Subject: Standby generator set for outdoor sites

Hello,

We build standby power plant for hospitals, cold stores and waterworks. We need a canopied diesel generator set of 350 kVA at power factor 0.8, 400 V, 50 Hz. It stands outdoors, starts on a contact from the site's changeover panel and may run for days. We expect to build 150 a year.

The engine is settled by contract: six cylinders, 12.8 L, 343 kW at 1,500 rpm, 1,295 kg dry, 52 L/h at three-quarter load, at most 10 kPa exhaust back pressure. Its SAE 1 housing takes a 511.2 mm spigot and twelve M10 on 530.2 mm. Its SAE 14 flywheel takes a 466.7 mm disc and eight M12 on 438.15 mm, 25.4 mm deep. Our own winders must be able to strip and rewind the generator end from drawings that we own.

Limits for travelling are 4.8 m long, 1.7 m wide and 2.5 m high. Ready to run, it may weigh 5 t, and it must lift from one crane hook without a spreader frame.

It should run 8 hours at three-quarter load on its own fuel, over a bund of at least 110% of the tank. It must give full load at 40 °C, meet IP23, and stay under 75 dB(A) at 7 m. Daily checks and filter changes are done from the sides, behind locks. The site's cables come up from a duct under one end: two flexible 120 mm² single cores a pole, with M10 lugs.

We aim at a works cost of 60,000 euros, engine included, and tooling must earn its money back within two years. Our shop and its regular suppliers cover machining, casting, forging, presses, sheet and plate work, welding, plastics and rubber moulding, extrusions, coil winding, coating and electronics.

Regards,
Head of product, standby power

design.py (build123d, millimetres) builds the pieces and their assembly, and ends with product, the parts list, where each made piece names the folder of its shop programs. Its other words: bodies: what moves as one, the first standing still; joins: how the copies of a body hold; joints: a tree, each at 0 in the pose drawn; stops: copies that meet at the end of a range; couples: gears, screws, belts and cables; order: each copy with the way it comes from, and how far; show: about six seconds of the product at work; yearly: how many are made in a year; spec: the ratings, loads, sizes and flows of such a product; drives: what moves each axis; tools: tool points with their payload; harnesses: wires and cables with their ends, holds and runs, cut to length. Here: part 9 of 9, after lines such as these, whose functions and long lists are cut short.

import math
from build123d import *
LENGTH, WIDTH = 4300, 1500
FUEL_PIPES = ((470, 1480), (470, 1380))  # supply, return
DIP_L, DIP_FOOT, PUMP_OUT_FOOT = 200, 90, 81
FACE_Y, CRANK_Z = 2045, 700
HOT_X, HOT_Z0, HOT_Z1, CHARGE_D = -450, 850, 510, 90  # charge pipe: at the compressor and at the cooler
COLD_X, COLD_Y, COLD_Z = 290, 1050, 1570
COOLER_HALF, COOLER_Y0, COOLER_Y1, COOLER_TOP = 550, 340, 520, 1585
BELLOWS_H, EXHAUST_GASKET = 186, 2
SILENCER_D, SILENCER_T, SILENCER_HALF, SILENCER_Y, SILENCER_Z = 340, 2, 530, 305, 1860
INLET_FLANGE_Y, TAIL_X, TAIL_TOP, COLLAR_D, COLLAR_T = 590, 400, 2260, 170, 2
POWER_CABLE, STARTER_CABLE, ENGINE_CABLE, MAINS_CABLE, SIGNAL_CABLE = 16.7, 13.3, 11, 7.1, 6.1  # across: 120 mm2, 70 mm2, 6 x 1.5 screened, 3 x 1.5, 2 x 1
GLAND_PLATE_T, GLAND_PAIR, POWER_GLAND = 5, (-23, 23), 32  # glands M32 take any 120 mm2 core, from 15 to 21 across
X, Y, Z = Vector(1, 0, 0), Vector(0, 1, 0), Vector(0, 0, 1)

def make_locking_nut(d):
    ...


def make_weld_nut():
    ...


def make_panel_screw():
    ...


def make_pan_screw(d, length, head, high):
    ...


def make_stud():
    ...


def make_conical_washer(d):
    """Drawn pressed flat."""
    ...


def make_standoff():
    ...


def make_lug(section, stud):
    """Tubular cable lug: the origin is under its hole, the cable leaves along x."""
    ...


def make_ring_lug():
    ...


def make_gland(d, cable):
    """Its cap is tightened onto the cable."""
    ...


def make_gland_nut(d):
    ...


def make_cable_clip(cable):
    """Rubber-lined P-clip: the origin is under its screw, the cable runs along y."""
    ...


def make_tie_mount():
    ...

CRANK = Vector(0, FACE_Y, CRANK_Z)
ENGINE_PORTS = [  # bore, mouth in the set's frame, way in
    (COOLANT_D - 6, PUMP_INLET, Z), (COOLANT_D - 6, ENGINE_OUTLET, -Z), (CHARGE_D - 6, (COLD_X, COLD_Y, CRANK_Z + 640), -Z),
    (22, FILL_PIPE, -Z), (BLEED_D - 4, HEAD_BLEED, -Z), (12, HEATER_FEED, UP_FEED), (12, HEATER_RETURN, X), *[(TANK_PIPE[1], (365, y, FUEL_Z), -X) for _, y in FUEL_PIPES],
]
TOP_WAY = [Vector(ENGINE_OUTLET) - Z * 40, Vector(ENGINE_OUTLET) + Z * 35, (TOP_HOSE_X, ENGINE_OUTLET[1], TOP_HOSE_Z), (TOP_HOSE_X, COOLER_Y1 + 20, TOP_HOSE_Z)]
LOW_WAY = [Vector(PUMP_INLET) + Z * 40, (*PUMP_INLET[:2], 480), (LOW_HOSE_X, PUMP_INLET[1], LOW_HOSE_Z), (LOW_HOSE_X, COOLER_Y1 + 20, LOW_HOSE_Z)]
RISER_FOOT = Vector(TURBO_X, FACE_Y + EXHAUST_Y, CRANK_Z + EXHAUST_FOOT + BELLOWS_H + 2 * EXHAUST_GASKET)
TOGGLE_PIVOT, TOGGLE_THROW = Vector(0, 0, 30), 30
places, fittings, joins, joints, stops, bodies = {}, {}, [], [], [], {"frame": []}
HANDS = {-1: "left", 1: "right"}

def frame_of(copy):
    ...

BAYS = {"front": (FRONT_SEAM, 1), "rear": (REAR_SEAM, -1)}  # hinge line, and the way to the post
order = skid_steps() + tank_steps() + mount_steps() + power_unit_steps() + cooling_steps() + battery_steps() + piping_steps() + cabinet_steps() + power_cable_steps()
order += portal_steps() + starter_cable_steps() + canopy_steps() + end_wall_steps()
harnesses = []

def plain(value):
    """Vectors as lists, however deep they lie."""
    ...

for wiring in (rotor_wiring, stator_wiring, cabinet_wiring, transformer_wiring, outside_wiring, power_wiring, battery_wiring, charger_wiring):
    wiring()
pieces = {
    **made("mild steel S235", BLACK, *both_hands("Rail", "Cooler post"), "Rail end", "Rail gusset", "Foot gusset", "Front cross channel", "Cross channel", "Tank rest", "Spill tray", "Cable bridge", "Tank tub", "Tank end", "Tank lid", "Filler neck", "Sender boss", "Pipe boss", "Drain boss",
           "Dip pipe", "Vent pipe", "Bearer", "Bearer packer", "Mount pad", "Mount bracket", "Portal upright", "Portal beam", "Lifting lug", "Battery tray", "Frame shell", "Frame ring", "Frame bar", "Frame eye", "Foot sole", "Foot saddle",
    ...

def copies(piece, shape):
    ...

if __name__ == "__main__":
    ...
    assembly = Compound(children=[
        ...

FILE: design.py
        *copies("Locking nut M6", make_locking_nut(6)),  # Locking nut M6
        *copies("Locking nut M8", make_locking_nut(8)),  # Locking nut M8
        *copies("Locking nut M10", make_locking_nut(10)),  # Locking nut M10
        *copies("Locking nut M12", make_locking_nut(12)),  # Locking nut M12
        *copies("Panel screw", make_panel_screw()),  # Panel screw
        *copies("Screw M5x6", make_pan_screw(5, 6, 9.5, 3.7)),  # Screw M5x6
        *copies("Screw M5x10", make_pan_screw(5, 10, 9.5, 3.7)),  # Screw M5x10
        *copies("Stud M6x16", make_stud()),  # Stud M6x16
        *copies("Tapping screw", make_pan_screw(4.8, 13, 9.1, 4)),  # Tapping screw
        *copies("Weld nut M8", make_weld_nut()),  # Weld nut M8
        *copies("Weld stud M6x16", make_stud()),  # Weld stud M6x16
        *copies("Standoff M4x10", make_standoff()),  # Standoff M4x10
        *copies("Screw M4x6", make_pan_screw(4, 6, 8, 3.1)),  # Screw M4x6
        *copies("Screw M4x10", make_pan_screw(4, 10, 8, 3.1)),  # Screw M4x10
        *copies("Conical washer M10", make_conical_washer(10)),  # Conical washer M10
        *copies("Conical washer M12", make_conical_washer(12)),  # Conical washer M12
        *copies("Lug 120 M12", make_lug(120, 12)),  # Lug 120 M12
        *copies("Lug 120 M10", make_lug(120, 10)),  # Lug 120 M10
        *copies("Lug 70 M10", make_lug(70, 10)),  # Lug 70 M10
        *copies("Ring lug M10", make_ring_lug()),  # Ring lug M10
        *copies("Gland M32 for 17", make_gland(POWER_GLAND, POWER_CABLE)),  # Gland M32 for 17
        *copies("Gland M20 for 11", make_gland(20, ENGINE_CABLE)),  # Gland M20 for 11
        *copies("Gland M16 for 7", make_gland(16, MAINS_CABLE)),  # Gland M16 for 7
        *copies("Gland M16 for 6", make_gland(16, SIGNAL_CABLE)),  # Gland M16 for 6
        *copies("Gland nut M16", make_gland_nut(16)),  # Gland nut M16
        *copies("Gland nut M20", make_gland_nut(20)),  # Gland nut M20
        *copies("Gland nut M32", make_gland_nut(POWER_GLAND)),  # Gland nut M32
        *copies("Cable clip 6", make_cable_clip(SIGNAL_CABLE)),  # Cable clip 6
        *copies("Cable clip 7", make_cable_clip(MAINS_CABLE)),  # Cable clip 7
        *copies("Cable clip 13", make_cable_clip(STARTER_CABLE)),  # Cable clip 13
        *copies("Tie mount", make_tie_mount()),  # Tie mount
    ])

DOORS = [f"{hand} {bay}" for hand in HANDS.values() for bay in BAYS]


def flow(medium, bar, start, end, bore, **more):
    return plain({"of": medium, "bar": bar, "in": start, "out": end, "bore": bore, **more})


LOW_PORT, TOP_PORT, COLD_PORT, _, _, FEED_PORT, RETURN_PORT, *FUEL_PORTS = (mouth for _, mouth, _ in ENGINE_PORTS)
flows = [
    flow("exhaust gas", 0.1, RISER_FOOT - Z * BELLOWS_H, (TAIL_X, SILENCER_Y, TAIL_TOP - 60), 80, open={"rain flap": 70}),
    flow("air", 2.5, (HOT_X, FACE_Y - 595, HOT_Z0), (HOT_X, COOLER_Y1 + 40, HOT_Z1), 60),
    flow("air", 2.5, (COLD_X, COOLER_Y1 + 40, COLD_Z), COLD_PORT, 75),
    flow("coolant", 1, TOP_PORT, TOP_WAY[-1], 40),
    flow("coolant", 1, LOW_WAY[-1], LOW_PORT, 40),
    flow("coolant", 1, RETURN_PORT, FEED_PORT, 10),
    flow("diesel", 0.3, (*FUEL_PIPES[0], DIP_FOOT + 5), FUEL_PORTS[0], 8),
    flow("diesel", 0.3, FUEL_PORTS[1], (*FUEL_PIPES[1], DIP_FOOT + 5), 8),
]

product = {
    "name": "Canopied diesel generator set, 385 kVA",
    "yearly": 150,
    "pieces": pieces,
    "bodies": bodies,
    "joins": joins,
    "joints": joints,
    "stops": stops,
    "couples": [
        {"follows": "fan", "drive": "crank", "between": ["Fan hub-1", "Crank pulley-1"], "belt": "Fan belt-1"},
        {"follows": "charging pulley", "drive": "crank", "between": ["Charging pulley-1", "Crank pulley-1"], "belt": "Fan belt-1"},
        {"follows": "tensioner wheel", "drive": "crank", "between": ["Tensioner wheel-1", "Crank pulley-1"], "belt": "Fan belt-1", "crossed": True},  # it runs on the belt's back
    ],
    "drives": [{"joint": "crank", "by": ["Engine block-1", "Crankshaft-1"], "rated": 2180, "peak": 2400, "speed": 9000, "brake": False}],
    "tools": [],
    "order": order,
    "harnesses": harnesses,
    "show": [
        {"move": {f"{door} latch": 90 for door in DOORS}, "seconds": 0.5},
        {"move": {f"{door} door": 120 for door in DOORS}, "seconds": 1.5},
        {"move": {"crank": 180, "rain flap": 70}, "seconds": 1},
        {"move": {"crank": 1080, "breaker toggle": TOGGLE_THROW}, "seconds": 2.5, "steady": True},
    ],
    "spec": {
        "size": [WIDTH, LENGTH, None],
        "grams": 4030000,  # empty: no fuel, oil or coolant
        "volts": 400, "amps": 556, "hz": 50, "ka": 5, "watts": 308000, "watts_lost": 21000, "cooling": "forced air", "ip": "IP23", "rpm": 1500, "use": "outdoor",
        "hot": {"Coolant heater-1": 50},
        "flows": flows,
        "mates": [
            ["Adaptor-1", "SAE adaptor 1", list(CRANK), list(-Y)],
            ["Coupling disc-2", "SAE disc 14"],
            ["Battery-1", "battery post +"],
            ["Battery-2", "battery post -"],
            ["Load bar-1", "bar end 30"],
            ["Neutral bar-1", "bar end 30"],
            ["Bolt M12x50-1", "stud M12"],
            ["Rectifier disc-1", "sink 20"],
            ["Stop cup-1", "22 mm hole"],
            ["DIN rail-1", "DIN rail"],
            ["Current transformer-1", "CT window 30"],
            ["Cabinet shell-1", "gland hole M20", list(frame_of(fittings["engine gland"]).origin), list(X)],
        ],
    },
}
